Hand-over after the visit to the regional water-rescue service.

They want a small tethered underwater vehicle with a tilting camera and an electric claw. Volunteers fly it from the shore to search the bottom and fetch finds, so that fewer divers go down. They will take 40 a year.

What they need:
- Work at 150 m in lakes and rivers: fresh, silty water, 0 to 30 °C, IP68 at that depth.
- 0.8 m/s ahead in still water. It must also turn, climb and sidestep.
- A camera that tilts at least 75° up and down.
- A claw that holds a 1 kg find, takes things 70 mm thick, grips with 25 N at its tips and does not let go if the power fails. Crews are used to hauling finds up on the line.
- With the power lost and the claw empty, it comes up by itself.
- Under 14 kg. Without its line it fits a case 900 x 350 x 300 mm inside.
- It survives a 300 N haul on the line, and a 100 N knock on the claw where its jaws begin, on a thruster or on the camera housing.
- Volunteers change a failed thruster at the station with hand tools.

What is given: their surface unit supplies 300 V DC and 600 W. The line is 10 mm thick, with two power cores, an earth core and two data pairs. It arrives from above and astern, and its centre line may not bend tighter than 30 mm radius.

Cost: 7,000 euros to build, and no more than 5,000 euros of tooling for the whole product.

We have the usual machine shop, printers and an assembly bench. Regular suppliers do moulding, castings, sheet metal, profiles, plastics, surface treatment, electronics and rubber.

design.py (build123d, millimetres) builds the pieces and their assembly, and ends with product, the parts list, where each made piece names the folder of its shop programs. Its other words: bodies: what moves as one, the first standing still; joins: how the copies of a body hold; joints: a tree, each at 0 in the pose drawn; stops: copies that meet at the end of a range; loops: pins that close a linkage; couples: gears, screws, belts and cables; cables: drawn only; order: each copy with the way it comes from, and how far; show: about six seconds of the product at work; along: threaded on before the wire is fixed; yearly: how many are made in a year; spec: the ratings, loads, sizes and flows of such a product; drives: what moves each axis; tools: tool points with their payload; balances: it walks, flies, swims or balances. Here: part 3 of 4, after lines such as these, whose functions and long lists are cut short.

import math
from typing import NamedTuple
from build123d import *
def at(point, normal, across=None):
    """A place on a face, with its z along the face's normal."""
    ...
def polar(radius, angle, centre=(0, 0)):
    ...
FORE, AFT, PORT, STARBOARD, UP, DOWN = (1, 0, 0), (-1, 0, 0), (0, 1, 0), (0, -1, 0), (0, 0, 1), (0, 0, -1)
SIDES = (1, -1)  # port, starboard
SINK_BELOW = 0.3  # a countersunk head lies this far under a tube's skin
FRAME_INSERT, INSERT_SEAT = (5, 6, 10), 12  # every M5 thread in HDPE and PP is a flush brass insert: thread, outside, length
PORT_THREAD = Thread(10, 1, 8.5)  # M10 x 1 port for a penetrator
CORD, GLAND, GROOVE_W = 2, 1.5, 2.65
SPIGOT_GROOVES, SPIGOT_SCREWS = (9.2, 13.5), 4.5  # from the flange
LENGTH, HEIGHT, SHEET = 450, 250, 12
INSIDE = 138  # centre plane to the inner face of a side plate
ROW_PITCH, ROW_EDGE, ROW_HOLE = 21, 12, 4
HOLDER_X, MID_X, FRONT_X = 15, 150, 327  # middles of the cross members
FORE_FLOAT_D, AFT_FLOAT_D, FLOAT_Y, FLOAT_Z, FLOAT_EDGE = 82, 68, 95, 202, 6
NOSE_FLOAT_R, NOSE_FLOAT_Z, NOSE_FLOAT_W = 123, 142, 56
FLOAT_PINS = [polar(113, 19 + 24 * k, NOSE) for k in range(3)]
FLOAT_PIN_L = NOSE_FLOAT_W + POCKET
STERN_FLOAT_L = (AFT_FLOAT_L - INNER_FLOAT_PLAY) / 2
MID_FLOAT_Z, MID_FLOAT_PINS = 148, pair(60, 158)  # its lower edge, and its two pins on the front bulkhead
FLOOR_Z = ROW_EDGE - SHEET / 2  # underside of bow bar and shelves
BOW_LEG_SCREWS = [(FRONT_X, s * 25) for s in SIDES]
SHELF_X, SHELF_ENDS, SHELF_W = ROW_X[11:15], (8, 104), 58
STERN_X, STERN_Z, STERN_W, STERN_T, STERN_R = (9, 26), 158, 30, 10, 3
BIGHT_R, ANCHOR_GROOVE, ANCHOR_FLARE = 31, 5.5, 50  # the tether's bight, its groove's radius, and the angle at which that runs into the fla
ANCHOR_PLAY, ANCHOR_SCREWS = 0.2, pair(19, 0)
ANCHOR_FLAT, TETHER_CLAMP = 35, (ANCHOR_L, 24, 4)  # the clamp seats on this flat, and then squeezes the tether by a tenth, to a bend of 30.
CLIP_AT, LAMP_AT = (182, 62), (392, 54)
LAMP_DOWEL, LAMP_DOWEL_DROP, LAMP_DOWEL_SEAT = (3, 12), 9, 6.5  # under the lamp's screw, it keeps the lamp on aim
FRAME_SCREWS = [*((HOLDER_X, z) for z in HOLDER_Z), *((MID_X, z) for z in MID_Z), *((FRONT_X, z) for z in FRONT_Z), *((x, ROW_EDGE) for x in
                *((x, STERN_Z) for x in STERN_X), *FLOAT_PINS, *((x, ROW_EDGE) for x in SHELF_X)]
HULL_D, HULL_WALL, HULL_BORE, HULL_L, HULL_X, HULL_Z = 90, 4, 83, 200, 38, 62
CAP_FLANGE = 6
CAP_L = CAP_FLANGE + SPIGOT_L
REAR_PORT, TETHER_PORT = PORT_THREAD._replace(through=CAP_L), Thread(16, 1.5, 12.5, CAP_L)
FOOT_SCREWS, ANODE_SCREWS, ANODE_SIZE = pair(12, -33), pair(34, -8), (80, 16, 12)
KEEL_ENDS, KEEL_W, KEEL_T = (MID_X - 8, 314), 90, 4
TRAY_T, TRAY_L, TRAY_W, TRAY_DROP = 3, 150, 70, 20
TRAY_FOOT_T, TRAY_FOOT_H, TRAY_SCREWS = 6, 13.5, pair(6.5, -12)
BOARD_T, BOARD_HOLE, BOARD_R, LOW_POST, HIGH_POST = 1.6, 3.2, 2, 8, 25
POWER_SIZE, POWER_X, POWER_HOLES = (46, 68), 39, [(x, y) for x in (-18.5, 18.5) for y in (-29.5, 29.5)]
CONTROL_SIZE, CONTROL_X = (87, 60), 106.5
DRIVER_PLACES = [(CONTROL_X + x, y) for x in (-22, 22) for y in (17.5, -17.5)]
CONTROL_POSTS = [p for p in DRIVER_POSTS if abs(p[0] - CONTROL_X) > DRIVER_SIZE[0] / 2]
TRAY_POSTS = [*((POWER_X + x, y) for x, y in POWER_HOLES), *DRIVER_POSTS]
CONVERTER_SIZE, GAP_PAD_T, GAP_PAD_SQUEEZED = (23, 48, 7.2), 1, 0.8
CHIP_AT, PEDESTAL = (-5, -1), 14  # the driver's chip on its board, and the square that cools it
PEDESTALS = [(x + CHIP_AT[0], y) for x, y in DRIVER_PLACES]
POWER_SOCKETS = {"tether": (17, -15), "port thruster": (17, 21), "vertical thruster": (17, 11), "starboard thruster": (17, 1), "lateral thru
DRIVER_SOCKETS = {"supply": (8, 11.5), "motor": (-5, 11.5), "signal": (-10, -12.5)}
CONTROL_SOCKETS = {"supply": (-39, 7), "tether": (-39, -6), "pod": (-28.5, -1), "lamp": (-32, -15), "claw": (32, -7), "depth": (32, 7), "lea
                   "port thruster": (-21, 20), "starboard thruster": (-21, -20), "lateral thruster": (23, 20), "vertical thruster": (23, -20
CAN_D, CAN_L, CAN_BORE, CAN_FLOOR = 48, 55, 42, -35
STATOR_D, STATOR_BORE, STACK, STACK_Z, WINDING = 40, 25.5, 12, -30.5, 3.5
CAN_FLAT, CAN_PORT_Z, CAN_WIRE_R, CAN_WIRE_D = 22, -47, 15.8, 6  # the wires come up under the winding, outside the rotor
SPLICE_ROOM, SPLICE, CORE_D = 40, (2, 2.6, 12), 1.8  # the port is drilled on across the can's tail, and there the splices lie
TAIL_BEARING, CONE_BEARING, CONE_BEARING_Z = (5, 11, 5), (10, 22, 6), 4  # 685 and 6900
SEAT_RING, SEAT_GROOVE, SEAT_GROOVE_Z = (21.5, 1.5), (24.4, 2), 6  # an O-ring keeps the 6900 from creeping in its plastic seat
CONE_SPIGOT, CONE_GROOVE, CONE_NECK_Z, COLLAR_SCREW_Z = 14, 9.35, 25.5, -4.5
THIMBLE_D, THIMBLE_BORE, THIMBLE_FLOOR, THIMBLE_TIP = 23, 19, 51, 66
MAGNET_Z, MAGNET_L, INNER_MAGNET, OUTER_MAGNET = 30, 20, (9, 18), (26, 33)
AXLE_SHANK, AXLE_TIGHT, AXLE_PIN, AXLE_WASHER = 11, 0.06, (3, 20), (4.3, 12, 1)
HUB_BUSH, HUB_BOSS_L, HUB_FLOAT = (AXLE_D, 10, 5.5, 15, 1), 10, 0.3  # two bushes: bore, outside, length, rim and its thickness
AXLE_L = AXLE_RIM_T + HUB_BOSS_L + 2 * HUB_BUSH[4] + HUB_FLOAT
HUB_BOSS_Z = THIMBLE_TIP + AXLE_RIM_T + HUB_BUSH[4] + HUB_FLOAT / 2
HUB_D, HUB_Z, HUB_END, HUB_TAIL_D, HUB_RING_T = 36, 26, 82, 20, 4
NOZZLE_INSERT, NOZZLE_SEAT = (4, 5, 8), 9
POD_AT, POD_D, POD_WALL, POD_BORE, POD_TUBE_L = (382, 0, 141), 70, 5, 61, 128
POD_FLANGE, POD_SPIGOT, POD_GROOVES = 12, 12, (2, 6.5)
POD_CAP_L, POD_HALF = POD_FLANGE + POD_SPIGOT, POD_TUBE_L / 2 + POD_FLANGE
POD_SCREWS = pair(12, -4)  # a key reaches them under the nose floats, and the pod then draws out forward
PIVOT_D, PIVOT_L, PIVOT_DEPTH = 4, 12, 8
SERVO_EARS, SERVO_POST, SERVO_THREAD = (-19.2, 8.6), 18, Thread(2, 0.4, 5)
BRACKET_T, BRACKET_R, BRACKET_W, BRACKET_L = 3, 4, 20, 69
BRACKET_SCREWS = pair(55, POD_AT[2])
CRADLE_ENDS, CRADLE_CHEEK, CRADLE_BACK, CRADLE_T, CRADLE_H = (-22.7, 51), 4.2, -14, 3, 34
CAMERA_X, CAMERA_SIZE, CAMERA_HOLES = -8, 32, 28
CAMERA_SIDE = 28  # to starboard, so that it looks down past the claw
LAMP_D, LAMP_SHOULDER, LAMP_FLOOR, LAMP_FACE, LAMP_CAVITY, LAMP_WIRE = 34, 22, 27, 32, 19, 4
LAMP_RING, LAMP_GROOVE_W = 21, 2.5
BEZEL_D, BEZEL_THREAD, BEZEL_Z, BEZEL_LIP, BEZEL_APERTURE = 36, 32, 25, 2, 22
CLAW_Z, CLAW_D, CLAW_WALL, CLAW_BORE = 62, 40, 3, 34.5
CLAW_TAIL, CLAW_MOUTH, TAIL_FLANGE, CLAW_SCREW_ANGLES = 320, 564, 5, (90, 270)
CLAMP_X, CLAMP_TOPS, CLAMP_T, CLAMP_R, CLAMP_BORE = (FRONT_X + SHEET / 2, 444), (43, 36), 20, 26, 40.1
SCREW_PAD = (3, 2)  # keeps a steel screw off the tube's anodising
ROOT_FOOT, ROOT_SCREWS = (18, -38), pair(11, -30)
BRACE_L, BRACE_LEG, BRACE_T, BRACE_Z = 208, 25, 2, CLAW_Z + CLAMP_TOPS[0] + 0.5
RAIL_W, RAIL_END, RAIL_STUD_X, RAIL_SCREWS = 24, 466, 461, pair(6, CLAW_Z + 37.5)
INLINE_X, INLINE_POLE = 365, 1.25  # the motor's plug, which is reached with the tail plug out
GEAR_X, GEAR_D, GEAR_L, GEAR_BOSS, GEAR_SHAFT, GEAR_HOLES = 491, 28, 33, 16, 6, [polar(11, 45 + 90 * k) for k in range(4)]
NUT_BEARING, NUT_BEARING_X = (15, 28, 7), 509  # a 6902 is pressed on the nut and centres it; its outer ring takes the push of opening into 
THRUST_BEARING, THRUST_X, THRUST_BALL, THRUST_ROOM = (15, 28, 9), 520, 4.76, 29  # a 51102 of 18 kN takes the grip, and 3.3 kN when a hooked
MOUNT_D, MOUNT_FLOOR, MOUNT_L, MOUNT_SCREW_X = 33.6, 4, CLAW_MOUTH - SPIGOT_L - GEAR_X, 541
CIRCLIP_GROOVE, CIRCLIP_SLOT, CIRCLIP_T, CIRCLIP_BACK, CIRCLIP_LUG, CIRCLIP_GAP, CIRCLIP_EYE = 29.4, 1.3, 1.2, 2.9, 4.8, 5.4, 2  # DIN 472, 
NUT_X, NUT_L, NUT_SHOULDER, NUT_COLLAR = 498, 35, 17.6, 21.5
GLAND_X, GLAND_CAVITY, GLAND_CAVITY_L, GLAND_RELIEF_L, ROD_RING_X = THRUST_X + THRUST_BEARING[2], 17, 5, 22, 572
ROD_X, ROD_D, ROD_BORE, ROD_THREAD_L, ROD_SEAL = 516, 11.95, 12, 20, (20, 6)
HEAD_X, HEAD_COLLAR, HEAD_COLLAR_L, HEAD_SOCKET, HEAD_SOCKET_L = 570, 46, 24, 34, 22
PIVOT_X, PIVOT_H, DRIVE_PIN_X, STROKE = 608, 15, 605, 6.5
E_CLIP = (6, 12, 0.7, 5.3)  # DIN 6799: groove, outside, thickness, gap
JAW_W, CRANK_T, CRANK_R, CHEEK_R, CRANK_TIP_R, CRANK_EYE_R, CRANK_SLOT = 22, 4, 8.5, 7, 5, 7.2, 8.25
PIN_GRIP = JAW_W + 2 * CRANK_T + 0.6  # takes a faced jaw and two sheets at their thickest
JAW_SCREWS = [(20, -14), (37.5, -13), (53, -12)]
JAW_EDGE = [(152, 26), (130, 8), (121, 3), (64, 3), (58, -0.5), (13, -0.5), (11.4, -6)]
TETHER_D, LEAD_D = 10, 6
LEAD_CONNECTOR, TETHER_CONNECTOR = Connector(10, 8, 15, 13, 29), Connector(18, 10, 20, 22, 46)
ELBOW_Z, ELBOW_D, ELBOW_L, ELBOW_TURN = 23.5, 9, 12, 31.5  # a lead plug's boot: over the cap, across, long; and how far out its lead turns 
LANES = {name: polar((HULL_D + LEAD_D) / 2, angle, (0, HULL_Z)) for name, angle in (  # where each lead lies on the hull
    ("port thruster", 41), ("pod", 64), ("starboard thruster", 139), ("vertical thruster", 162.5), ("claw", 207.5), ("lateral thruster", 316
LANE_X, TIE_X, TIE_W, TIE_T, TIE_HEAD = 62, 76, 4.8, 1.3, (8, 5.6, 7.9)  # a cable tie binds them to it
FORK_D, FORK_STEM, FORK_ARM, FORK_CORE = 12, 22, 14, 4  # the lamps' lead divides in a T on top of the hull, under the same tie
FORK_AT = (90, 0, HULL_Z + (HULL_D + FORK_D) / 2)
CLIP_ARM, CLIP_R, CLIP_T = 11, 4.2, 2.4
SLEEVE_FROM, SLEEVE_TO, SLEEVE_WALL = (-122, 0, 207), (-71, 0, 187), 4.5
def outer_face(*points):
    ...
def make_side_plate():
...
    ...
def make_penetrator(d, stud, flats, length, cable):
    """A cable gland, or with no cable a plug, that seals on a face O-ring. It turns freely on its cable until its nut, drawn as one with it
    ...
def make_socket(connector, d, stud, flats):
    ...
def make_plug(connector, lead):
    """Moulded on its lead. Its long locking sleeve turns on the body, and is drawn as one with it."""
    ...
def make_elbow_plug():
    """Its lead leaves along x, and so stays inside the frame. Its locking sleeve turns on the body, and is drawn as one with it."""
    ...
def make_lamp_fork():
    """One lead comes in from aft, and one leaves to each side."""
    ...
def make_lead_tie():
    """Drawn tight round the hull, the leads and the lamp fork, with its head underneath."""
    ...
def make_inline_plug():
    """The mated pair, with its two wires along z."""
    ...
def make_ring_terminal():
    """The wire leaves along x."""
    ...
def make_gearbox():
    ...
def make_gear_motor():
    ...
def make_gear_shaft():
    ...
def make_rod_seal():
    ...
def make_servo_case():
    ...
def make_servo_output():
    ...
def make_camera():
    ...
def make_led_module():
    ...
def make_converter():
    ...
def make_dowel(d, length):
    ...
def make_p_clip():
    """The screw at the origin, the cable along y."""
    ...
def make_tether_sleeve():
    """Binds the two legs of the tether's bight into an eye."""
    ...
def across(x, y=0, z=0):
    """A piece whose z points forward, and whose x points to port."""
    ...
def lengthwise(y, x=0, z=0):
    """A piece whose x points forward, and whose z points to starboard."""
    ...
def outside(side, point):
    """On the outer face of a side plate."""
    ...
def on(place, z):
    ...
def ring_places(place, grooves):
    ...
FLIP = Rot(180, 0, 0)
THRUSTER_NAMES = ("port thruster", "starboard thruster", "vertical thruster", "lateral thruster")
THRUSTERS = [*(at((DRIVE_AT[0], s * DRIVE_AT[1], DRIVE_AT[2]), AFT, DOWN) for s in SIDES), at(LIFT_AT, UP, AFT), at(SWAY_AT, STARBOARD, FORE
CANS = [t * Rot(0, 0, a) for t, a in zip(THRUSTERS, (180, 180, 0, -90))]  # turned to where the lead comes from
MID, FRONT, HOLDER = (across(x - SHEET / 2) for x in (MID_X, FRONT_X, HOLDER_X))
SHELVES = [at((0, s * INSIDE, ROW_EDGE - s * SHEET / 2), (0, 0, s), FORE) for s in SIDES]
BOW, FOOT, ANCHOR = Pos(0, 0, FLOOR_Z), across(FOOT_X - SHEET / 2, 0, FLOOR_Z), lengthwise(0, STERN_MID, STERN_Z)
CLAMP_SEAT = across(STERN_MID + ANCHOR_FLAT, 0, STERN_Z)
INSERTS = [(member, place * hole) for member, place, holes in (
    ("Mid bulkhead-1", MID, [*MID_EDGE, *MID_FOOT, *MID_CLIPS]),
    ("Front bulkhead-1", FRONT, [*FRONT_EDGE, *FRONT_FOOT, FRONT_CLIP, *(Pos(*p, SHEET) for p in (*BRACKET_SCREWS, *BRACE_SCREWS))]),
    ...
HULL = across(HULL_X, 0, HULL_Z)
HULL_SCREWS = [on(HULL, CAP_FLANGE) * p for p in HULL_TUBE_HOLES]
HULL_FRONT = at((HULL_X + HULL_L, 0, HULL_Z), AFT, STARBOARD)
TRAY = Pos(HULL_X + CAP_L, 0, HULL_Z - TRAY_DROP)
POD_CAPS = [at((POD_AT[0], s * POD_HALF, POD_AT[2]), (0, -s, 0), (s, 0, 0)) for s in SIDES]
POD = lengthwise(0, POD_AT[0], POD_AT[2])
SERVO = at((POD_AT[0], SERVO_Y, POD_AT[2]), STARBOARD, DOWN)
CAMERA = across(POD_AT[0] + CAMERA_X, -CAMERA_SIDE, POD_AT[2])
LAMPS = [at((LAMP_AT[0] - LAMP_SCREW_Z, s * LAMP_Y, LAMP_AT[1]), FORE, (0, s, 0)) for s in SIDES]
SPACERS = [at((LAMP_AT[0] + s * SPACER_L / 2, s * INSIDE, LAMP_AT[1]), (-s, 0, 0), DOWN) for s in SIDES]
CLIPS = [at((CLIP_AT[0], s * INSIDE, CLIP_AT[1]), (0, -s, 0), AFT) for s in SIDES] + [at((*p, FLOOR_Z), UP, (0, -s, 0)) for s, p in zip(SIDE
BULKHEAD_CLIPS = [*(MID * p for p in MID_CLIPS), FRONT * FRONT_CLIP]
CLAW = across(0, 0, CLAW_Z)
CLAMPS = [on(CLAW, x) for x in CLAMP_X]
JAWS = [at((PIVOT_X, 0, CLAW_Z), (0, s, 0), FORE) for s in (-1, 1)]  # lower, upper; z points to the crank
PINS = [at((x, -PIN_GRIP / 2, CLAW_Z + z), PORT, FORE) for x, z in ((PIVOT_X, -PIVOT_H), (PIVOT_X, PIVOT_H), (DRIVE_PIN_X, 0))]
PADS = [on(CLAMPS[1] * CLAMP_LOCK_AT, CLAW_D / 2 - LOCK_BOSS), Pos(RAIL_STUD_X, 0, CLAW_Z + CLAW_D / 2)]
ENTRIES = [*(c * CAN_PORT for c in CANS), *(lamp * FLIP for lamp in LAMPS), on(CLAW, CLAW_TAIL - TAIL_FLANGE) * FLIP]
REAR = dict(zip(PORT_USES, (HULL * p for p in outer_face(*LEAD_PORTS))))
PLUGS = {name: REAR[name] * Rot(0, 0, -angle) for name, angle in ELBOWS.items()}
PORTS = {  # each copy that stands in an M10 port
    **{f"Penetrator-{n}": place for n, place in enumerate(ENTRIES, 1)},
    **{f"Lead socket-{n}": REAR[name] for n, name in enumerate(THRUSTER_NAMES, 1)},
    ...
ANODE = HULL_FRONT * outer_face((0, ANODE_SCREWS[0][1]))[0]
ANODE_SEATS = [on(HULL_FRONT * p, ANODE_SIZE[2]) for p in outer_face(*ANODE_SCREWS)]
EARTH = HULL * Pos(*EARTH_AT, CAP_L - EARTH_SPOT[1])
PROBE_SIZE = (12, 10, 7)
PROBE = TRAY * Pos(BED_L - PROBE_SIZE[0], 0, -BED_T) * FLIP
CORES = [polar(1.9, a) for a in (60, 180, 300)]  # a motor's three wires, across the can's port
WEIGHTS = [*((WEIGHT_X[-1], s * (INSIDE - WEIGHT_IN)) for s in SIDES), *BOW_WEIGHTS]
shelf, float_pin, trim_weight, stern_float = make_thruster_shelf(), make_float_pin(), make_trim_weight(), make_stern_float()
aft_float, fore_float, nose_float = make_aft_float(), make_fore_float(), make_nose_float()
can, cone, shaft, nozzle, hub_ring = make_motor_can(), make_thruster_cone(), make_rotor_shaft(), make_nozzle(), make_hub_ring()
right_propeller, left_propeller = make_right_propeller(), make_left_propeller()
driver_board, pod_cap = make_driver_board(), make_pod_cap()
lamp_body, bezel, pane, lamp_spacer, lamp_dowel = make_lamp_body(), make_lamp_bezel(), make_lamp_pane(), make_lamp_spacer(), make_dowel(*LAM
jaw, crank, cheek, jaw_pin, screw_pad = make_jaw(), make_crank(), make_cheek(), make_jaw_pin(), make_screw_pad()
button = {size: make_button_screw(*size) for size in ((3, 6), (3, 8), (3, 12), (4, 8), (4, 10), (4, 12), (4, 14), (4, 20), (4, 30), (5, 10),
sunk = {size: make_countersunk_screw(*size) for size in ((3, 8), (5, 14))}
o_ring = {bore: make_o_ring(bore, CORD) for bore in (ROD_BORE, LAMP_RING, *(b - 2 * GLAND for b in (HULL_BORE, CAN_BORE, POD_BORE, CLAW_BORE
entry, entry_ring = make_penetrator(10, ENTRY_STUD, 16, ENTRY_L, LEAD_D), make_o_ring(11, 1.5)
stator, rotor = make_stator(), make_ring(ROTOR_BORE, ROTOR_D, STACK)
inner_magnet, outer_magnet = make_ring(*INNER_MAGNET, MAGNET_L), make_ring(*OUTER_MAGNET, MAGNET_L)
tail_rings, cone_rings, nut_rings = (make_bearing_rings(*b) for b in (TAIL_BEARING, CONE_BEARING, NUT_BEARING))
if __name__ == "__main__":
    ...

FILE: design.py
    hub_bush, axle, axle_pin, axle_washer, wear_sleeve = make_bush(*HUB_BUSH), make_propeller_axle(), make_dowel(*AXLE_PIN), make_ring(*AXLE_WASHER), make_wear_sleeve()
    nozzle_insert, frame_insert, toothed_washer, bond_washer = make_insert(*NOZZLE_INSERT), make_insert(*FRAME_INSERT), make_toothed_washer(), make_bond_washer()
    socket, plug = make_socket(LEAD_CONNECTOR, PORT_THREAD.d, ENTRY_STUD, 16), make_elbow_plug()
    seat_ring, splice, chip_pad = make_o_ring(*SEAT_RING), make_ring(*SPLICE), make_block(PEDESTAL, PEDESTAL, GAP_PAD_T)
    low_post, high_post, servo_post = make_standoff(3, LOW_POST, 5.5, 6), make_standoff(3, HIGH_POST, 5.5, 6), make_standoff(2, SERVO_POST, 4, 4)
    servo_screw, camera_screw = make_cap_screw(2, 6, 3.8, 2, 1.5), make_cap_screw(2.2, 6.5, 4.2, 1.8, 1.5)
    lock_nut, e_clip, p_clip, led = make_lock_nut(), make_clip(*E_CLIP), make_p_clip(), make_led_module()
    assembly = Compound(children=[
        lengthwise(-INSIDE) * make_side_plate(),  # Side plate-1
        lengthwise(INSIDE + SHEET) * make_port_side_plate(),  # Port side plate-1
        MID * make_mid_bulkhead(),  # Mid bulkhead-1
        FRONT * make_front_bulkhead(),  # Front bulkhead-1
        HOLDER * make_float_holder(),  # Float holder-1
        *[place * shelf for place in SHELVES],  # Thruster shelf
        BOW * make_bow_bar(),  # Bow bar-1
        Pos(0, 0, STERN_Z - STERN_T / 2) * make_stern_bar(),  # Stern bar-1
        ANCHOR * make_tether_anchor(),  # Tether anchor-1
        CLAMP_SEAT * make_tether_clamp(),  # Tether clamp-1
        *[CLAMP_SEAT * Pos(*p, TETHER_CLAMP[2]) * button[5, 35] for p in ANCHOR_SCREWS],  # Anchor screw
        at(SLEEVE_FROM, Vector(SLEEVE_TO) - SLEEVE_FROM, PORT) * make_tether_sleeve(),  # Tether sleeve-1
        *[across(HOLDER_X + SHEET / 2, s * FLOAT_Y, FLOAT_Z) * aft_float for s in SIDES],  # Aft float
        *[across(MID_X + SHEET / 2, s * FLOAT_Y, FLOAT_Z) * fore_float for s in SIDES],  # Fore float
        *[on(MID, -k * STERN_FLOAT_L) * stern_float for k in (1, 2)],  # Stern float
        *[lengthwise(y) * nose_float for y in (INSIDE, NOSE_FLOAT_W - INSIDE)],  # Nose float
        *[on(outside(s, p), -SHEET - NOSE_FLOAT_W) * float_pin for s in SIDES for p in FLOAT_PINS],  # Float pin
        on(FRONT, -FLOAT_PIN_L) * make_mid_float(),  # Mid float-1
        *[FRONT * Pos(*p, -FLOAT_PIN_L) * float_pin for p in MID_FLOAT_PINS],  # Float pin
        *[FRONT * Pos(*p, SHEET) * button[5, 20] for p in MID_FLOAT_PINS],  # Float screw
        *[place * frame_insert for _, place in INSERTS],  # Frame insert
        *[outside(s, p) * button[5, 20] for s in SIDES for p in FRAME_SCREWS],  # Frame screw
        *[at((*p, FLOOR_Z), DOWN) * button[5, 22] for p in BOW_LEG_SCREWS],  # Bow screw
        Pos(0, 0, FLOOR_Z - KEEL_T) * make_keel(),  # Keel-1
        *[at((*p, FLOOR_Z - KEEL_T), DOWN) * sunk[5, 14] for p in KEEL_HOLES],  # Keel screw
        *[Pos(*p, FLOOR_Z + SHEET) * trim_weight for p in WEIGHTS],  # Trim weight
        *[at((*p, FLOOR_Z), DOWN) * button[5, 20] for p in WEIGHTS],  # Weight screw
        *[c * p_clip for c in (*CLIPS, *BULKHEAD_CLIPS)],  # Lead clip
        *[on(c, CLIP_T) * button[5, 12] for c in BULKHEAD_CLIPS],  # Short clip screw
        *[outside(s, CLIP_AT) * button[5, 22] for s in SIDES],  # Clip screw
        *[on(c, CLIP_T) * lock_nut for c in CLIPS],  # Clip nut
        on(HULL, CAP_FLANGE) * make_hull_tube(),  # Hull tube-1
        HULL * make_rear_cap(),  # Rear cap-1
        HULL_FRONT * make_front_cap(),  # Front cap-1
        *[p * o_ring[HULL_BORE - 2 * GLAND] for cap in (HULL, HULL_FRONT) for p in ring_places(on(cap, CAP_FLANGE), SPIGOT_GROOVES)],  # Hull seal
        *[p * bond_washer for p in HULL_SCREWS],  # Bond washer
        *[p * sunk[3, 8] for p in HULL_SCREWS],  # Hull screw
        FOOT * make_hull_foot(),  # Hull foot-1
        *[on(HULL_FRONT * p, SHEET) * button[4, 20] for p in outer_face(*FOOT_SCREWS)],  # Foot screw
        ANODE * make_anode(),  # Anode-1
        *[p * toothed_washer for p in ANODE_SEATS],  # Anode washer
        *[on(p, WASHER_T) * button[4, 20] for p in ANODE_SEATS],  # Anode screw
        *[p * entry for p in ENTRIES],  # Penetrator
        *[REAR[name] * socket for name in THRUSTER_NAMES],  # Lead socket
        *[PLUGS[name] * plug for name in THRUSTER_NAMES],  # Lead plug
        REAR["pod"] * socket,  # Pod socket-1

        PLUGS["pod"] * plug,  # Pod plug-1
        REAR["lamp"] * socket,  # Lamp socket-1
        PLUGS["lamp"] * plug,  # Lamp plug-1
        REAR["claw"] * socket,  # Claw socket-1
        PLUGS["claw"] * plug,  # Claw plug-1
        Pos(FORK_AT) * make_lamp_fork(),  # Lamp fork-1
        across(TIE_X) * make_lead_tie(),  # Lead tie-1
        PORTS["Pod penetrator-1"] * make_penetrator(10, LONG_STUD, 16, ENTRY_L, LEAD_D),  # Pod penetrator-1
        PORTS["Pod vent plug-1"] * make_penetrator(10, LONG_STUD, 16, 9, 0),  # Pod vent plug-1
        PORTS["Vent plug-1"] * make_penetrator(10, ENTRY_STUD, 16, 9, 0),  # Vent plug-1
        PORTS["Depth sensor-1"] * make_penetrator(10, ENTRY_STUD, 16, 12, 0),  # Depth sensor-1
        *[on(p, 0.58) * entry_ring for p in PORTS.values()],  # Port seal
        HULL * FLIP * make_socket(TETHER_CONNECTOR, TETHER_PORT.d, 10, 22),  # Tether socket-1
        HULL * FLIP * make_plug(TETHER_CONNECTOR, TETHER_D),  # Tether plug-1
        on(HULL * FLIP, 0.58) * make_o_ring(17, 1.5),  # Tether seal-1
        EARTH * toothed_washer,  # Earth washer-1
        on(EARTH, WASHER_T) * make_ring_terminal(),  # Earth tag-1
        on(EARTH, WASHER_T + TAG_T) * make_ring(WASHER_HOLE, WASHER_D, WAVE_T),  # Earth spring washer-1
        on(EARTH, WASHER_T + TAG_T + WAVE_T) * button[4, 10],  # Earth screw-1
        TRAY * make_tray(),  # Tray-1
        PROBE * make_block(*PROBE_SIZE),  # Leak probe-1
        *[HULL * Pos(*p, CAP_L + TRAY_FOOT_T) * button[4, 14] for p in TRAY_SCREWS],  # Tray screw
        *[TRAY * Pos(*p, TRAY_T) * low_post for p in TRAY_POSTS],  # Low standoff
        *[TRAY * Pos(*p, LOW_DECK + BOARD_T) * high_post for p in CONTROL_POSTS],  # High standoff
        TRAY * Pos(POWER_X, 0, TRAY_T) * make_block(*CONVERTER_SIZE[:2], GAP_PAD_T),  # Gap pad-1
        *[TRAY * Pos(*p, LOW_DECK - GAP_PAD_SQUEEZED) * chip_pad for p in PEDESTALS],  # Driver pad
        TRAY * Pos(POWER_X, 0, LOW_DECK) * make_converter(),  # Converter-1
        TRAY * Pos(POWER_X, 0, LOW_DECK) * make_power_board(),  # Power board-1
        *[TRAY * Pos(*p, LOW_DECK) * driver_board for p in DRIVER_PLACES],  # Driver board
        TRAY * Pos(CONTROL_X, 0, HIGH_DECK) * make_control_board(),  # Control board-1
        *[TRAY * Pos(*p, LOW_DECK + BOARD_T) * button[3, 6] for p in TRAY_POSTS if p not in CONTROL_POSTS],  # Board screw
        *[TRAY * Pos(*p, HIGH_DECK + BOARD_T) * button[3, 6] for p in CONTROL_POSTS],  # Board screw
        *[c * can for c in CANS],  # Motor can
        *[on(c, STACK_Z) * stator for c in CANS],  # Stator
        *[c * at((-SPLICE[2] / 2, y, CAN_PORT_Z + z), FORE) * splice for c in CANS for z, y in CORES],  # Splice
        *[on(t, STACK_Z) * rotor for t in THRUSTERS],  # Rotor
        *[t * shaft for t in THRUSTERS],  # Rotor shaft
        *[on(t, TAIL_BEARING_Z) * tail_rings[0] for t in THRUSTERS],  # Tail bearing inner
        *[on(t, TAIL_BEARING_Z) * tail_rings[1] for t in THRUSTERS],  # Tail bearing outer
        *[on(t, CONE_BEARING_Z) * cone_rings[0] for t in THRUSTERS],  # Cone bearing inner
        *[on(t, CONE_BEARING_Z) * cone_rings[1] for t in THRUSTERS],  # Cone bearing outer
        *[on(t, MAGNET_Z) * inner_magnet for t in THRUSTERS],  # Inner magnet
        *[t * cone for t in THRUSTERS],  # Thruster cone
        *[p * o_ring[CAN_BORE - 2 * GLAND] for t in THRUSTERS for p in ring_places(t * FLIP, [CONE_GROOVE])],  # Cone seal
        *[on(t, SEAT_GROOVE_Z + SEAT_GROOVE[1] / 2) * seat_ring for t in THRUSTERS],  # Seat ring
        *[t * right_propeller for t in (THRUSTERS[0], *THRUSTERS[2:])],  # Right propeller
        THRUSTERS[1] * left_propeller,  # Left propeller-1
        *[on(t, MAGNET_Z) * outer_magnet for t in THRUSTERS],  # Outer magnet
        *[on(t, HUB_Z) * hub_ring for t in THRUSTERS],  # Hub ring
        *[on(t, CONE_NECK_Z) * wear_sleeve for t in THRUSTERS],  # Wear sleeve
        *[p * hub_bush for t in THRUSTERS for p in (on(t, HUB_BOSS_Z) * FLIP, on(t, HUB_BOSS_Z + HUB_BOSS_L))],  # Hub bush
        *[on(t, THIMBLE_TIP) * axle for t in THRUSTERS],  # Propeller axle
        *[t * at((-AXLE_PIN[1] / 2, 0, AXLE_PIN_Z), FORE) * axle_pin for t in THRUSTERS],  # Axle pin
        *[on(t, THIMBLE_TIP + AXLE_L) * axle_washer for t in THRUSTERS],  # Axle washer
        *[on(t, THIMBLE_TIP + AXLE_L + AXLE_WASHER[2]) * button[4, 8] for t in THRUSTERS],  # Axle screw
        *[t * nozzle for t in THRUSTERS],  # Nozzle
        *[t * p * nozzle_insert for t in THRUSTERS for p in MOUNT_HOLES],  # Nozzle insert
        *[t * p * button[3, 12] for t in THRUSTERS for p in COLLAR_HOLES],  # Collar screw
        *[on(t * p, SHEET) * button[4, 20] for t in THRUSTERS for p in MOUNT_HOLES],  # Thruster screw
        across(FRONT_X + SHEET / 2, 0, POD_AT[2]) * make_pod_bracket(),  # Pod bracket-1
        *[across(FRONT_X + SHEET / 2 + BRACKET_T, *p) * button[5, 14] for p in BRACKET_SCREWS],  # Bracket screw
        on(POD, -POD_TUBE_L / 2) * make_pod_tube(),  # Pod tube-1
        *[c * pod_cap for c in POD_CAPS],  # Pod cap
        *[p * o_ring[POD_BORE - 2 * GLAND] for c in POD_CAPS for p in ring_places(on(c, POD_FLANGE), POD_GROOVES)],  # Pod seal
        *[on(c * p, BRACKET_T) * button[4, 12] for c in POD_CAPS for p in outer_face(*POD_SCREWS)],  # Pod screw
        *[SERVO * Pos(x, 0, -SERVO_POST) * servo_post for x in SERVO_EARS],  # Servo standoff
        SERVO * make_servo_case(),  # Servo case-1
        SERVO * make_servo_output(),  # Servo output-1
        *[SERVO * Pos(x, 0, 2.5) * servo_screw for x in SERVO_EARS],  # Servo screw
        POD * make_cradle(),  # Cradle-1
        on(POD, CRADLE_ENDS[0] + CRADLE_CHEEK) * servo_screw,  # Servo screw-3
        on(POD, CRADLE_ENDS[1]) * make_bush(PIVOT_D, 5.5, 4, 9.5, 0.75),  # Cradle bush-1
        on(POD_CAPS[1], POD_CAP_L - PIVOT_DEPTH) * make_dowel(PIVOT_D, PIVOT_L),  # Pivot pin-1
        CAMERA * make_camera(),  # Camera-1
        *[CAMERA * Pos(0, 0, BOARD_T) * p * camera_screw for p in GridLocations(CAMERA_HOLES, CAMERA_HOLES, 2, 2)],  # Camera screw
        *[lamp * lamp_body for lamp in LAMPS],  # Lamp body
        *[on(lamp, LAMP_FLOOR) * led for lamp in LAMPS],  # LED module
        *[on(lamp, LAMP_FACE - GLAND / 2) * o_ring[LAMP_RING] for lamp in LAMPS],  # Lamp seal
        *[on(lamp, LAMP_FACE) * pane for lamp in LAMPS],  # Lamp pane
        *[on(lamp, BEZEL_Z) * bezel for lamp in LAMPS],  # Lamp bezel
        *[p * lamp_spacer for p in SPACERS],  # Lamp spacer
        *[on(p * SPACER_DOWEL, -LAMP_DOWEL[1] / 2) * lamp_dowel for p in SPACERS],  # Lamp dowel
        *[outside(s, LAMP_AT) * button[5, 25] for s in SIDES],  # Lamp screw
        lengthwise(RAIL_W / 2, CLAMP_X[0], CLAW_Z + CLAW_D / 2) * make_claw_rail(),  # Claw rail-1
        *[at((FRONT_X - SHEET / 2, *p), AFT) * button[5, 25] for p in RAIL_SCREWS],  # Rail screw
        *[p * screw_pad for p in PADS],  # Screw pad
        on(PADS[1], SCREW_PAD[1] + 25) * make_set_screw(4, 25),  # Rail set screw-1
        Pos(CLAMP_X[0], 0, BRACE_Z) * make_claw_brace(),  # Claw brace-1
        *[Pos(CLAMP_X[0], 0, BRACE_Z) * p * button[5, 12] for p in BRACE_HOLES],  # Brace screw
        CLAMPS[0] * make_root_clamp(),  # Root clamp-1
        *[on(CLAMPS[0] * p, SHEET) * button[5, 25] for p in outer_face(*ROOT_SCREWS)],  # Root screw
        CLAMPS[1] * make_claw_clamp(),  # Claw clamp-1
        *[c * CLAMP_CROSS[1] * button[5, 60] for c in CLAMPS],  # Clamp screw
        *[c * CLAMP_CROSS[0] * lock_nut for c in CLAMPS],  # Clamp nut
        on(PADS[0], SCREW_PAD[1] + 10) * button[5, 10],  # Lock screw-1
        on(CLAW, CLAW_TAIL) * make_claw_tube(),  # Claw tube-1
        on(CLAW, CLAW_TAIL - TAIL_FLANGE) * make_tail_plug(),  # Tail plug-1
        on(CLAW, GLAND_X) * make_rod_gland(),  # Rod gland-1
        *[p * o_ring[CLAW_BORE - 2 * GLAND] for end in (on(CLAW, CLAW_TAIL), on(CLAW, CLAW_MOUTH) * FLIP) for p in ring_places(end, SPIGOT_GROOVES)],  # Claw seal
        *[on(on(CLAW, CLAW_TAIL) * p, -SINK_BELOW) * sunk[3, 8] for p in CLAW_TUBE_HOLES],  # Tube screw
        on(CLAW, GEAR_X) * make_motor_mount(),  # Motor mount-1
        *[on(on(CLAW, GEAR_X) * p, -SINK_BELOW) * sunk[3, 8] for p in MOUNT_SIDE_HOLES],  # Mount screw
        on(CLAW, GEAR_X) * make_gearbox(),  # Claw gearbox-1
        on(CLAW, GEAR_X) * make_gear_motor(),  # Claw motor-1
        on(CLAW, GEAR_X) * make_gear_shaft(),  # Claw motor shaft-1
        *[CLAW * Pos(*p, GEAR_X + MOUNT_FLOOR) * button[3, 8] for p in GEAR_HOLES],  # Gearbox screw
        on(CLAW, NUT_X) * make_drive_nut(),  # Drive nut-1
        on(CLAW, NUT_BEARING_X) * nut_rings[0],  # Nut bearing inner-1
        on(CLAW, NUT_BEARING_X) * nut_rings[1],  # Nut bearing outer-1
        on(CLAW, NUT_BEARING_X - CIRCLIP_T) * make_bore_circlip(),  # Bore circlip-1
        on(CLAW, THRUST_X) * make_thrust_washer(THRUST_BEARING[0], THRUST_BEARING[1] - 0.2),  # Thrust bearing inner-1
        on(CLAW, (THRUST_X + GLAND_X) / 2) * make_thrust_balls(),  # Thrust bearing balls-1
        on(CLAW, GLAND_X) * FLIP * make_thrust_washer(THRUST_BEARING[0] + 1, THRUST_BEARING[1]),  # Thrust bearing outer-1
        on(CLAW, INLINE_X) * make_inline_plug(),  # Motor plug-1
        on(CLAW, ROD_X) * make_push_rod(),  # Push rod-1
        on(CLAW, ROD_RING_X + GROOVE_W / 2) * o_ring[ROD_BORE],  # Rod ring-1
        on(CLAW, GLAND_X + GLAND_L - ROD_SEAL[1]) * make_rod_seal(),  # Rod seal-1
        on(CLAW, HEAD_X) * make_claw_head(),  # Claw head-1
        *[on(CLAW, HEAD_X) * p * button[4, 12] for p in HEAD_HOLES],  # Head screw
        *[j * jaw for j in JAWS],  # Jaw
        *[on(j, JAW_W / 2) * crank for j in JAWS],  # Crank
        *[on(j, -JAW_W / 2 - CRANK_T) * cheek for j in JAWS],  # Cheek
        *[j * Pos(*p, JAW_W / 2 + CRANK_T) * button[4, 30] for j in JAWS for p in JAW_SCREWS],  # Jaw screw
        *[p * jaw_pin for p in PINS[:2]],  # Jaw pin
        *[on(p, PIN_GRIP + 0.05) * e_clip for p in PINS[:2]],  # Pin clip
        PINS[2] * jaw_pin,  # Drive pin-1
        on(PINS[2], PIN_GRIP + 0.05) * e_clip,  # Drive pin clip-1
    ])


def made(folder, material, finish, **more):
    return {"folder": folder, "material": material, "finish": finish, **more}


def bought(name, material, finish, grams, **more):
    return {"bought": name, "material": material, "finish": finish, "grams": grams, **more}


def stainless(name):
    return {"bought": name, "material": "stainless steel 316", "finish": "stainless steel"}


def seal(bore, cord=CORD):
    return {"bought": f"ORING {bore:g}x{cord:g}", "material": "rubber NBR", "finish": "black rubber"}


def connector(name, rating, size=LEAD_CONNECTOR, port=PORT_THREAD, stud=ENTRY_STUD, grams=(8, 8), kind="right-angle"):
    """A socket and its plug. Each kind has its own pins or key, so that no plug goes into another's socket."""
    sleeve = (size.thread, 1, size.start, size.end)
    return {
        f"{name} socket": bought(f"underwater bulkhead connector M{port.d:g} x {port.pitch:g}, {rating}, 60 bar", "anodised aluminium", ANODISED, grams[0],
                                 threads=[thread(True, port.d, port.pitch, 0, -stud), thread(True, *sleeve)]),
        f"{name} plug": bought(f"underwater {kind} cable plug, locking sleeve M{size.thread:g} x 1, {rating}, 60 bar", "pa6, glass-filled", "black plastic", grams[1], threads=[thread(False, *sleeve)]),
    }


def thread(male, d, pitch, start, end, x=0, y=0):
    return {"male": male, "d": d, "pitch": pitch, "from": [x, y, start], "to": [x, y, end]}


def standoff(d, pitch, length, stud, grams):
    return bought(f"male-female hexagon standoff M{d} x {length} + {stud}, brass", "brass", "brass", grams, threads=[thread(True, d, pitch, 0, -stud), thread(False, d, pitch, length, length - 7)])


def copies(name, *numbers):
    return [f"{name}-{n}" for n in numbers]


def run(name, first, last):
    return copies(name, *range(first, last + 1))


def put(names, way=None, travel=30, **more):
    step = {"put": [names] if isinstance(names, str) else names, **more}
    return step if way is None else {**step, "from": [round(v, 4) for v in way], "travel": travel}


def group(name, *steps):
    return {"group": name, "steps": list(steps)}


def normal(place):
    return place.z_axis.direction


def put_each(names, places, travel=20):
    """Each copy comes down its own axis."""
    return [put(name, normal(place), travel) for name, place in zip(names, places)]


def stretch(names):
    """Rings that are stretched or squeezed into their grooves."""
    return put(names, in_place="opened")


def enter(name):
    """A penetrator, socket or plug with its face seal."""
    return [put(f"Port seal-{list(PORTS).index(name) + 1}", normal(PORTS[name]), 10), put(name, normal(PORTS[name]), 25)]


def with_inserts(member):
    own = [(f"Frame insert-{n}", place) for n, (name, place) in enumerate(INSERTS, 1) if name == member]
    return group(member.rpartition("-")[0].lower() + " " + member[-1], put(member), *put_each(*zip(*own), 14))


def frame_screws(n, places):
    return [f"Frame screw-{(n - 1) * len(FRAME_SCREWS) + k}" for k, place in enumerate(FRAME_SCREWS, 1) if place in places]


SHELF_SCREWS, STERN_SCREWS = [(x, ROW_EDGE) for x in SHELF_X], [(x, STERN_Z) for x in STERN_X]
CORE_SCREWS = [p for p in FRAME_SCREWS if p not in (*SHELF_SCREWS, *STERN_SCREWS, *FLOAT_PINS)]
PROPELLERS = ["Right propeller-1", "Left propeller-1", "Right propeller-2", "Right propeller-3"]


def thruster_steps(n):
    place = THRUSTERS[n - 1]
    out, back = normal(place), -normal(place)
    return [
        group(f"rotor {n}", put(f"Rotor shaft-{n}"), put(f"Rotor-{n}", out, 85), put([f"Cone bearing inner-{n}", f"Cone bearing outer-{n}"], out, 50), put(f"Inner magnet-{n}", out, 25),
              put([f"Tail bearing inner-{n}", f"Tail bearing outer-{n}"], back, 10)),
        group(f"cone {n}", put(f"Thruster cone-{n}"), stretch([f"Cone seal-{n}", f"Seat ring-{n}"]), put(f"Wear sleeve-{n}", out, 45), put(f"Propeller axle-{n}", out, 15),
              put(f"Axle pin-{n}", place.x_axis.direction, 25)),
        group(f"propeller {n}", put(PROPELLERS[n - 1]), put(f"Hub bush-{2 * n - 1}", back, 55), put(f"Hub bush-{2 * n}", out, 12), put(f"Outer magnet-{n}", back, 28), put(f"Hub ring-{n}", back, 8)),
        group(f"nozzle {n}", put(f"Nozzle-{n}"), *put_each(copies("Nozzle insert", 2 * n - 1, 2 * n), [place * p for p in MOUNT_HOLES], 12)),
        group(THRUSTER_NAMES[n - 1], put(f"Motor can-{n}"), put(f"Stator-{n}", out, 40), put(run("Splice", 3 * n - 2, 3 * n), normal(ENTRIES[n - 1]), 35), *enter(f"Penetrator-{n}"),
              put(f"@rotor {n}", out, 45), put(f"@cone {n}", out, 70), put(f"@nozzle {n}", out, 95),
              *put_each(run("Collar screw", 4 * n - 3, 4 * n), [place * p for p in COLLAR_HOLES], 15), put(f"@propeller {n}", out, 60), put(f"Axle washer-{n}", out, 10), put(f"Axle screw-{n}", out, 30)),
    ]


def side_steps(n):
    """A side plate with its lamp, thruster, nose float and clip: 1 to port, 2 to starboard."""
    plate, out, inward = ("Port side plate-1", PORT, STARBOARD) if n == 1 else ("Side plate-1", STARBOARD, PORT)
    pins = zip(run("Float pin", 3 * n - 2, 3 * n), frame_screws(n, FLOAT_PINS))
    return [
        group(f"lamp {n}", put(f"Lamp body-{n}"), *enter(f"Penetrator-{4 + n}"), put(f"LED module-{n}", FORE, 10), put(f"Lamp seal-{n}", FORE, 10), put(f"Lamp pane-{n}", FORE, 10),
              put(f"Lamp bezel-{n}", FORE, 16)),
        group(f"shelf {n}", put(f"Thruster shelf-{n}"), put("@" + THRUSTER_NAMES[n - 1], UP), put(copies("Thruster screw", 2 * n - 1, 2 * n), DOWN),
              put(f"Trim weight-{n}", out), put(f"Weight screw-{n}", DOWN)),
        group(f"spacer {n}", put(f"Lamp spacer-{n}"), put(f"Lamp dowel-{n}", out, 10)),
        group(f"side {n}", put(plate), put(f"Clip screw-{n}", out), put(f"Lead clip-{n}", inward, 15), put(f"Clip nut-{n}", inward, 15), put(f"@shelf {n}", inward), put(frame_screws(n, SHELF_SCREWS), out),
              put(f"Lamp screw-{n}", out), put(f"@spacer {n}", inward), put(f"@lamp {n}", inward),
              put(f"Nose float-{n}", inward), *(step for pin, screw in pins for step in (put(pin, inward, 62), put(screw, out)))),
    ]


def jaw_steps(n):
    out = normal(JAWS[n - 1])
    return group(f"jaw {n}", put(f"Jaw-{n}"), put(f"Crank-{n}", out, 10), put(f"Cheek-{n}", -out, 10), put(run("Jaw screw", 3 * n - 2, 3 * n), out, 35))


ORDER = [
    *(step for n in (1, 2, 3, 4) for step in thruster_steps(n)),
    group("power unit", put("Power board-1"), put("Converter-1", DOWN, 10)),
    group("electronics", put("Rear cap-1"), stretch(copies("Hull seal", 1, 2)), put("Tether seal-1", AFT, 10), put("Tether socket-1", AFT, 15),
          *(step for name, place in PORTS.items() if place in REAR.values() for step in enter(name)),
          *(put(f"Earth {name}-1", FORE, 12) for name in ("washer", "tag", "spring washer", "screw")), put("Tray-1", FORE, 10), put(copies("Tray screw", 1, 2), FORE, 16), put("Leak probe-1", DOWN, 10),
          put(run("Low standoff", 1, 12), UP, 10), put(["Gap pad-1", *run("Driver pad", 1, 4)], UP, 10), put("@power unit", UP, 40), put(run("Driver board", 1, 4), UP, 10),
          put(run("Board screw", 1, 8), UP, 10), put(run("High standoff", 1, 4), UP, 10), put("Control board-1", UP, 10), put(run("Board screw", 9, 12), UP, 10)),
    group("front cap", put("Front cap-1"), stretch(copies("Hull seal", 3, 4)), *enter("Depth sensor-1"), put("Anode-1", FORE, 10), put(copies("Anode washer", 1, 2), FORE, 10), put(copies("Anode screw", 1, 2), FORE, 25)),
    group("hull", put("Hull tube-1"), put("@electronics", AFT, 180), put("@front cap", FORE, 25), *put_each(run("Bond washer", 1, 8), HULL_SCREWS, 8), *put_each(run("Hull screw", 1, 8), HULL_SCREWS, 12)),
    group("pod cap", put("Pod cap-2"), stretch(copies("Pod seal", 3, 4)), put("Pivot pin-1", PORT, 12), *enter("Pod vent plug-1")),
    group("pod", put("Pod cap-1"), stretch(copies("Pod seal", 1, 2)), *enter("Pod penetrator-1"), put(copies("Servo standoff", 1, 2), STARBOARD, 8), put(["Servo case-1", "Servo output-1"], STARBOARD, 20),
          put(copies("Servo screw", 1, 2), STARBOARD, 10), put("Cradle-1", STARBOARD, 8), put("Servo screw-3", STARBOARD, 10), put("Cradle bush-1", STARBOARD, 8), put("Camera-1", FORE, 20),
          put(run("Camera screw", 1, 4), FORE, 10), put("Pod tube-1", STARBOARD, 120), put("@pod cap", STARBOARD, 20)),
    group("drive nut", put("Drive nut-1"), put(["Nut bearing inner-1", "Nut bearing outer-1"], AFT, 22), put([f"Thrust bearing {part}-1" for part in ("inner", "balls", "outer")], FORE, 16)),
    group("gland", put("Rod gland-1"), stretch(["Claw seal-3", "Claw seal-4", "Rod ring-1"]), put("Rod seal-1", FORE, 10)),
    group("cartridge", put("Motor mount-1"), put(["Claw gearbox-1", "Claw motor-1", "Claw motor shaft-1"], AFT, 20), put(run("Gearbox screw", 1, 4), FORE, 65), stretch("Bore circlip-1"), put("@drive nut", FORE, 55),
          put("@gland", FORE, 25), *put_each(copies("Mount screw", 1, 2), [CLAW * p for p in MOUNT_SIDE_HOLES], 12), put("Push rod-1", FORE, 90)),
    group("tail plug", put("Tail plug-1"), stretch(copies("Claw seal", 1, 2)), *enter("Penetrator-7")),
    jaw_steps(1), jaw_steps(2),
    group("claw", put("Claw tube-1"), put("@cartridge", FORE, 155), put("Motor plug-1", AFT, 60), put("@tail plug", AFT, 22), *put_each(run("Tube screw", 1, 4), [CLAW * p for p in CLAW_TUBE_HOLES], 12), put("Claw head-1", FORE, 45),
          *put_each(copies("Head screw", 1, 2), [CLAW * p for p in HEAD_HOLES], 15), put("@jaw 1", (0.7071, 0, -0.7071), 70), put("@jaw 2", (0.7071, 0, 0.7071), 70),
          put([*copies("Jaw pin", 1, 2), "Drive pin-1"], STARBOARD, 36), stretch([*copies("Pin clip", 1, 2), "Drive pin clip-1"])),
    *(with_inserts(f"{member}-1") for member in ("Mid bulkhead", "Front bulkhead", "Float holder", "Bow bar", "Hull foot")),
    group("stern", put("Stern bar-1"), put("Tether anchor-1", PORT, 175), put("Tether clamp-1", FORE, 15), put(copies("Anchor screw", 1, 2), FORE, 40)),
    group("bow", put("@front bulkhead 1"), put("Claw rail-1", FORE), put(copies("Rail screw", 1, 2), AFT),
          put("@lateral thruster", AFT), put(copies("Thruster screw", 7, 8), FORE), put(["Root clamp-1", "Claw clamp-1"], DOWN, 50), put(copies("Root screw", 1, 2), AFT), put("@claw", FORE, 180),
          put(copies("Clamp screw", 1, 2), STARBOARD, 65), put(copies("Clamp nut", 1, 2), PORT, 12), put("Screw pad-1", normal(PADS[0]), 12), put("Lock screw-1", normal(PADS[0]), 15),
          put("Claw brace-1", UP), put(run("Brace screw", 1, 4), FORE, 15), put("@bow bar 1", DOWN), put(copies("Bow screw", 1, 2), DOWN),
          put(copies("Trim weight", 3, 4), UP, 10), put(copies("Weight screw", 3, 4), DOWN), put("Mid float-1", AFT, 10), put(copies("Float pin", 7, 8), AFT, 62), put(copies("Float screw", 1, 2), FORE, 25),
          put("Pod bracket-1", FORE, 10), put(copies("Bracket screw", 1, 2), FORE, 15), put("@pod", FORE, 60), put(copies("Pod screw", 1, 2), PORT, 12), put(copies("Pod screw", 3, 4), STARBOARD, 12),
          put("Lead clip-8", PORT, 10), put("Short clip screw-4", PORT, 15), put("Screw pad-2", UP, 20), put("Rail set screw-1", UP, 30)),
    *side_steps(1), *side_steps(2),
    put("Keel-1"), put(copies("Keel screw", 7, 8), DOWN, 20), put(copies("Lead clip", 3, 4), UP, 15), put(copies("Clip nut", 3, 4), UP, 15), put("@mid bulkhead 1", UP, 10), put(copies("Keel screw", 1, 2), DOWN, 20),
    put("@hull", AFT, 120), put("@hull foot 1", FORE, 10), put(copies("Keel screw", 3, 4), DOWN, 20), put(copies("Foot screw", 1, 2), FORE, 25),
    put("@vertical thruster", FORE, 60), put(copies("Thruster screw", 5, 6), AFT, 25), put(copies("Fore float", 1, 2), FORE, 10), put("@bow", FORE, 100), put(copies("Keel screw", 5, 6), DOWN, 20),
    put(copies("Aft float", 1, 2), AFT, 10), put("Stern float-1", AFT, 135), put("Stern float-2", AFT, 75), put("@float holder 1", AFT, 10),
    put(run("Lead clip", 5, 7), DOWN, 10), put(run("Short clip screw", 1, 3), DOWN, 15),
    put("@side 1", PORT, 110), put(frame_screws(1, CORE_SCREWS), PORT), put("@side 2", STARBOARD, 110), put(frame_screws(2, CORE_SCREWS), STARBOARD),
    put("Lamp fork-1", AFT, 100), put([*run("Lead plug", 1, 4), "Pod plug-1", "Lamp plug-1", "Claw plug-1"], AFT, 15), put("Lead tie-1", in_place="tied"),
    put("@stern", AFT, 70), put(frame_screws(1, STERN_SCREWS), PORT), put(frame_screws(2, STERN_SCREWS), STARBOARD), put("Tether sleeve-1", in_place="threaded"), put("Tether plug-1", AFT, 15),
]

def cable(d, colour, *corners, bend=4, moving=(0, None)):
    """Straight runs, with bends of so many diameters' radius; from its corner moving[0] on, the body moving[1] carries it."""
    points = [Vector(c) for c in corners]
    ways = [(b - a).normalized() for a, b in zip(points, points[1:])]
    through = [(0, points[0], ways[0])]
    for k, (before, after) in enumerate(zip(ways, ways[1:]), 1):
        half = math.radians(before.get_angle(after)) / 2
        reach = bend * d * math.tan(half)
        through.append((k, points[k] - before * reach, before))
        if half > 0.4:
            through.append((k, points[k] + (after - before).normalized() * bend * d * (1 / math.cos(half) - 1), (before + after).normalized()))
        through.append((k, points[k] + after * reach, after))
    through.append((len(ways), points[-1], ways[-1]))
    return {"d": d, "finish": f"{colour} rubber", "through": [[moving[1] if 0 < moving[0] <= k else "frame", [round(v, 2) for v in p], [round(v, 3) for v in way]] for k, p, way in through]}


def within(place, *points):
    return [tuple((place * Pos(p)).position) for p in points]


def stud(name):
    """The dry end of a penetrator or socket, where a lead's cores go on."""
    return within(PORTS[name], (0, 0, -ENTRY_STUD))[0]


def clipped(number):
    return within((*CLIPS, *BULKHEAD_CLIPS)[number - 1], (-CLIP_ARM, 0, CLIP_R))[0]


def ahead(point, x):
    return x, *point[1:]


def plugged(board, socket, height):
    """From that height down into a socket."""
    return within(TRAY * Pos(board) * Pos(socket), (0, 0, BOARD_T + height), (0, 0, BOARD_T))


def on_power(name, height):
    return plugged((POWER_X, 0, LOW_DECK), POWER_SOCKETS[name], height)


def on_driver(thruster, name, height):
    return plugged((*DRIVEN_FROM[thruster], LOW_DECK), DRIVER_SOCKETS[name], height)


def on_control(name, height=14):
    return plugged((CONTROL_X, 0, HIGH_DECK), CONTROL_SOCKETS[name], height)


def outer_lead(name, *corners):
    """Leaves its plug sideways, turns forward past the cap's edge, and lies on the hull under the tie as far as corners[0]."""
    lane, (plug, turn) = LANES.get(name, FORK_AT[1:]), within(PLUGS[name], (0, 0, ELBOW_Z), (ELBOW_TURN, 0, ELBOW_Z))
    settle = [ahead(turn, HULL_X), (LANE_X, *lane)] if math.dist(turn[1:], lane) > 1 else []
    return cable(LEAD_D, "black", plug, turn, *settle, (corners[0], *lane), *corners[1:], bend=3.2)


def inner_lead(name, d, turn, *corners):
    """From its socket in the rear cap forward to the turn, and on to a board."""
    start = within(REAR[name], (0, 0, -ENTRY_STUD))[0]
    return cable(d, "grey", start, ahead(start, turn), *corners, bend=3.3)


def side_leads(n, name):
    """Of the horizontal thruster and the lamp on one side."""
    side, thruster = SIDES[n - 1], f"{name} thruster"
    motor, wing, clip, lamp = stud(f"Penetrator-{n}"), clipped(4 + n), clipped(n), stud(f"Penetrator-{4 + n}")
    x, _, z = FORK_AT
    return [
        outer_lead(thruster, 98, ahead(wing, 128), ahead(wing, motor[0]), motor),
        cable(LEAD_D, "black", (x, side * FORK_CORE, z), (x, side * 30, z), (x, side * 65, 120), (x, clip[1], 120), (*clip[:2], 120), (*clip[:2], 28), (270, lamp[1], 34), ahead(lamp, 335), lamp, bend=3.3),
        inner_lead(thruster, 3, 90, ahead(on_driver(thruster, "motor", 21.5)[0], 112), *on_driver(thruster, "motor", 21.5)),
    ]


def low_lead(name, side, driver):
    """Beside the boards to a forward driver."""
    return inner_lead(name, 3, 64, (76, side * 35.5, 50), (152, side * 35.5, 50), (166, side * 35.8, 73), *on_driver(name, "motor", driver))


def signal_lead(thruster):
    """Over the control board's edge and down to a driver."""
    above, socket = on_control(thruster, 12)
    side = math.copysign(1, socket[1])
    return cable(1.2, "white", socket, above, (socket[0], side * 33, 84), (socket[0], side * 33, 72), *on_driver(thruster, "signal", 14))


POD_STUD_END, DEPTH_END = stud("Pod penetrator-1"), stud("Depth sensor-1")
EARTH_END = within(EARTH, (TAG_NECK + 2, 0, WASHER_T + TAG_BARREL / 2))[0]
DRIVEN_FROM = dict(zip(("port thruster", "starboard thruster", "lateral thruster", "vertical thruster"), DRIVER_PLACES))
TETHER_END, TETHER_PINS = (HULL_X - TETHER_CONNECTOR.end - 4, 0, HULL_Z), HULL_X + 10
SLEEVE_WAY = (Vector(SLEEVE_TO) - SLEEVE_FROM).normalized()
TETHER = [  # from the surface through the sleeve, under and over the anchor, back through the sleeve and in a slack loop to the hull
    ((-293, 5, 298), (100, 0, -55)), ((-193, 5, 244), (100, 0, -54)), ((SLEEVE_FROM[0], 5, SLEEVE_FROM[2]), SLEEVE_WAY), ((SLEEVE_TO[0], 5, SLEEVE_TO[2]), SLEEVE_WAY), ((-52, 4.5, 176), (78, -5, -63)),
    *((within(ANCHOR, (*polar(BIGHT_R, a), 0))[0], (-math.sin(math.radians(a)), 0, math.cos(math.radians(a)))) for a in range(-130, 100, 45)), ((-50, -4.5, 183), (-100, -4, -3)),
    ((SLEEVE_TO[0], -5, SLEEVE_TO[2]), -SLEEVE_WAY), ((SLEEVE_FROM[0], -5, SLEEVE_FROM[2]), -SLEEVE_WAY),
    ((-165, -6, 211), (-10, 0, -1)), ((-213, -4, 193), (-10, 0, -8)), ((-234, -2, 150), DOWN), ((-221, 0, 109), (7, 0, -10)), ((-158, 0, 67), (10, 0, -3)), ((-68, 0, 57), FORE), (ahead(TETHER_END, -12), FORE), (TETHER_END, FORE),
]

CABLES = [
    {"d": TETHER_D, "finish": "black rubber", "through": [["frame", [*Vector(p)], [round(v, 3) for v in Vector(way).normalized()]] for p, way in TETHER]},
    cable(3, "red", (TETHER_PINS, -1.5, HULL_Z), (72, -1.5, HULL_Z), (95, -15, 84), *on_power("tether", 32), bend=3.3),
    cable(2.5, "blue", (TETHER_PINS, 1.5, HULL_Z), (69, 1.5, HULL_Z), (98, -6, 96), *on_control("tether", 15)),
    cable(1.7, "green", (TETHER_PINS, 2.6, HULL_Z - 2.3), (78, 2.6, HULL_Z - 2.3), (78, 14, EARTH_END[2]), (EARTH_END[0], 14, EARTH_END[2]), EARTH_END, bend=3.3),
    *side_leads(1, "port"), *side_leads(2, "starboard"),
    outer_lead("lamp", FORK_AT[0] - FORK_CORE),
    outer_lead("vertical thruster", 100, (118, -41, 100), ahead(stud("Penetrator-3"), 140), stud("Penetrator-3")),
    outer_lead("lateral thruster", 95, (130, 49, 17), (165, 49, 17), ahead(clipped(3), 200), ahead(clipped(3), 244), (*stud("Penetrator-4")[:2], 22), stud("Penetrator-4")),
    outer_lead("claw", 95, (130, -49, 17), (165, -49, 17), ahead(clipped(4), 200), ahead(clipped(4), 250), ahead(stud("Penetrator-7"), 278), stud("Penetrator-7")),
    outer_lead("pod", 98, ahead(clipped(7), 128), ahead(clipped(7), 170), ahead(clipped(8), 300), ahead(clipped(8), 345), (POD_AT[0], clipped(8)[1], POD_STUD_END[2]), POD_STUD_END),
    low_lead("vertical thruster", -1, 22.5), low_lead("lateral thruster", 1, 21.5),
    inner_lead("claw", 2, 205, (225, -7, 50), (225, -7, 82), *on_control("claw", 17)),
    cable(1.5, "grey", DEPTH_END, ahead(DEPTH_END, 226), (226, 10, 44), (222, 24, 48), (218, 24, 74), (218, 7, 86), *on_control("depth", 17), bend=3.3),  # its loop lets the front cap come off
    cable(1.2, "white", *within(PROBE, (PROBE_SIZE[0] / 2, 0, 2), (20, 0, 2)), (224, 0, 46), (224, 0, 82), *on_control("leak", 13)),
    inner_lead("pod", 3, 67, (95, 0, 99), *on_control("pod", 18)),
    inner_lead("lamp", 2, 90, *on_control("lamp", 16)),
    *(cable(3, "red", *reversed(on_power(name, height)), *on_driver(name, "supply", height), bend=3.2) for name, height in zip(THRUSTER_NAMES, (19, 19, 21, 22.5))),
    cable(2, "red", *reversed(on_power("control", 40)), *on_control("supply")),
    *(signal_lead(name) for name in THRUSTER_NAMES),
    *(cable(CORE_D, colour, *within(can, (CAN_FLAT - ENTRY_STUD, y, CAN_PORT_Z + z), (z - CAN_WIRE_R, y, CAN_PORT_Z + z), (z - CAN_WIRE_R, y, STACK_Z - WINDING + 0.5)), bend=3.1)
      for can in CANS for (z, y), colour in zip(CORES, ("red", "yellow", "blue"))),
    *(cable(1.2, colour, *within(lamp, (0, s * 0.7, ENTRY_STUD), (0, s * 1.4, LAMP_FLOOR + BOARD_T))) for lamp in LAMPS for s, colour in zip(SIDES, ("red", "black"))),
    *(cable(1.5, colour, *within(CLAW, *corners)) for s, colour in zip(SIDES, ("red", "black")) for corners in (
        [(s * INLINE_POLE, 0, stud("Penetrator-7")[0]), (s * INLINE_POLE, 0, INLINE_X)],
        [(s * INLINE_POLE, 0, INLINE_X), (s * INLINE_POLE, 0, INLINE_X + 16), (s * 9, 0, GEAR_X - GEAR_L - 60), (s * 9, 0, GEAR_X - GEAR_L - 44)])),
    *(cable(1, colour, *within(POD, (-1, k - 20, -POD_STUD_END[1]), (-1, k - 20, k - 44), (-17, -13, k - 44), (-17, 0, k - 44), (-6.1, 0, k - 44))) for k, colour in ((-1.1, "black"), (0, "red"), (1.1, "white"))),
    *(cable(1, colour, *within(POD, (1, k - 20, -POD_STUD_END[1]), (1, k - 20, -38), (k - 22, -9, -30), (k - 25, 0, 0), (k - 24, 0, CAMERA_SIDE - k), (CAMERA_X - 4, 0, CAMERA_SIDE - k)), moving=(4, "camera"))
      for k, colour in ((-1.65, "black"), (-0.55, "red"), (0.55, "yellow"), (1.65, "white"))),
]

ALUMINIUM, ACETAL, INOX = "aluminium 6061-T6", "acetal (POM)", "stainless steel 316"
BLACK, YELLOW, ANODISED, FOAM = "#16181b plastic", "#e8d215 plastic", "#1d2024 anodised aluminium", "#24282c plastic"
MOTOR = "frameless brushless motor 40 x 12, 24 V, 3600 rpm, 0.16 N m"
GEAR_MOTOR = "planetary gear motor 28 mm, 24 V, 60 rpm, 0.6 N m"
SERVO_UNIT = "hobby servo micro 13 g, metal gears, 0.18 N m"
PORT_STUD, POD_STUD = ([thread(True, PORT_THREAD.d, PORT_THREAD.pitch, 0, -length)] for length in (ENTRY_STUD, LONG_STUD))
GRIP = 25  # newtons at the tips
JAW_TIP = [PIVOT_X + JAW_EDGE[2][0], 0, CLAW_Z]

product = {
    "name": "RB-150 inspection ROV with claw",
    "yearly": 40,
    "pieces": {
        "Side plate": made("side_plate", "PP", YELLOW),
        "Port side plate": made("port_side_plate", "PP", YELLOW),
        "Mid bulkhead": made("mid_bulkhead", "HDPE", BLACK),
        "Front bulkhead": made("front_bulkhead", "HDPE", BLACK),
        "Float holder": made("float_holder", "HDPE", BLACK),
        "Thruster shelf": made("thruster_shelf", INOX, "stainless steel"),
        "Bow bar": made("bow_bar", "PP", YELLOW),
        "Stern bar": made("stern_bar", ALUMINIUM, ANODISED),
        "Tether anchor": made("tether_anchor", "HDPE", BLACK),
        "Tether clamp": made("tether_clamp", "aluminium 5052-H32", ANODISED),
        "Float pin": made("float_pin", ACETAL, BLACK),
        "Aft float": made("aft_float", "foam", FOAM),  # all floats are of cross-linked PVC buoyancy foam, 200 kg/m3 within 10 %, for 150 m
        "Fore float": made("fore_float", "foam", FOAM),
        "Nose float": made("nose_float", "foam", FOAM),
        "Stern float": made("stern_float", "foam", FOAM),
        "Mid float": made("mid_float", "foam", FOAM),
        "Keel": made("keel", "aluminium 5052-H32", ANODISED),
        "Trim weight": made("trim_weight", INOX, "stainless steel"),
        "Hull tube": made("hull_tube", ALUMINIUM, ANODISED),
        "Rear cap": made("rear_cap", ALUMINIUM, ANODISED),
        "Front cap": made("front_cap", ALUMINIUM, ANODISED),
        "Hull foot": made("hull_foot", "HDPE", BLACK),
        "Tray": made("tray", ALUMINIUM, "aluminium"),
        "Power board": made("power_board", "FR4", "green"),
        "Driver board": made("driver_board", "FR4", "green"),
        "Control board": made("control_board", "FR4", "green"),
        "Motor can": made("motor_can", ALUMINIUM, ANODISED),
        "Thruster cone": made("thruster_cone", ACETAL, "#8d9296 plastic"),
        "Rotor shaft": made("rotor_shaft", "stainless steel 420", "stainless steel"),
        "Right propeller": made("right_propeller", "resin", BLACK),
        "Left propeller": made("left_propeller", "resin", BLACK),
        "Propeller axle": made("propeller_axle", INOX, "stainless steel"),
        "Wear sleeve": made("wear_sleeve", INOX, "stainless steel"),
        "Hub ring": made("hub_ring", "phenolic laminate", "brown plastic"),
        "Nozzle": made("nozzle", "ASA", BLACK),
        "Pod bracket": made("pod_bracket", "aluminium 5052-H32", ANODISED),
        "Pod tube": made("pod_tube", "acrylic", "clear"),
        "Pod cap": made("pod_cap", ACETAL, BLACK),
        "Cradle": made("cradle", "PETG", BLACK),
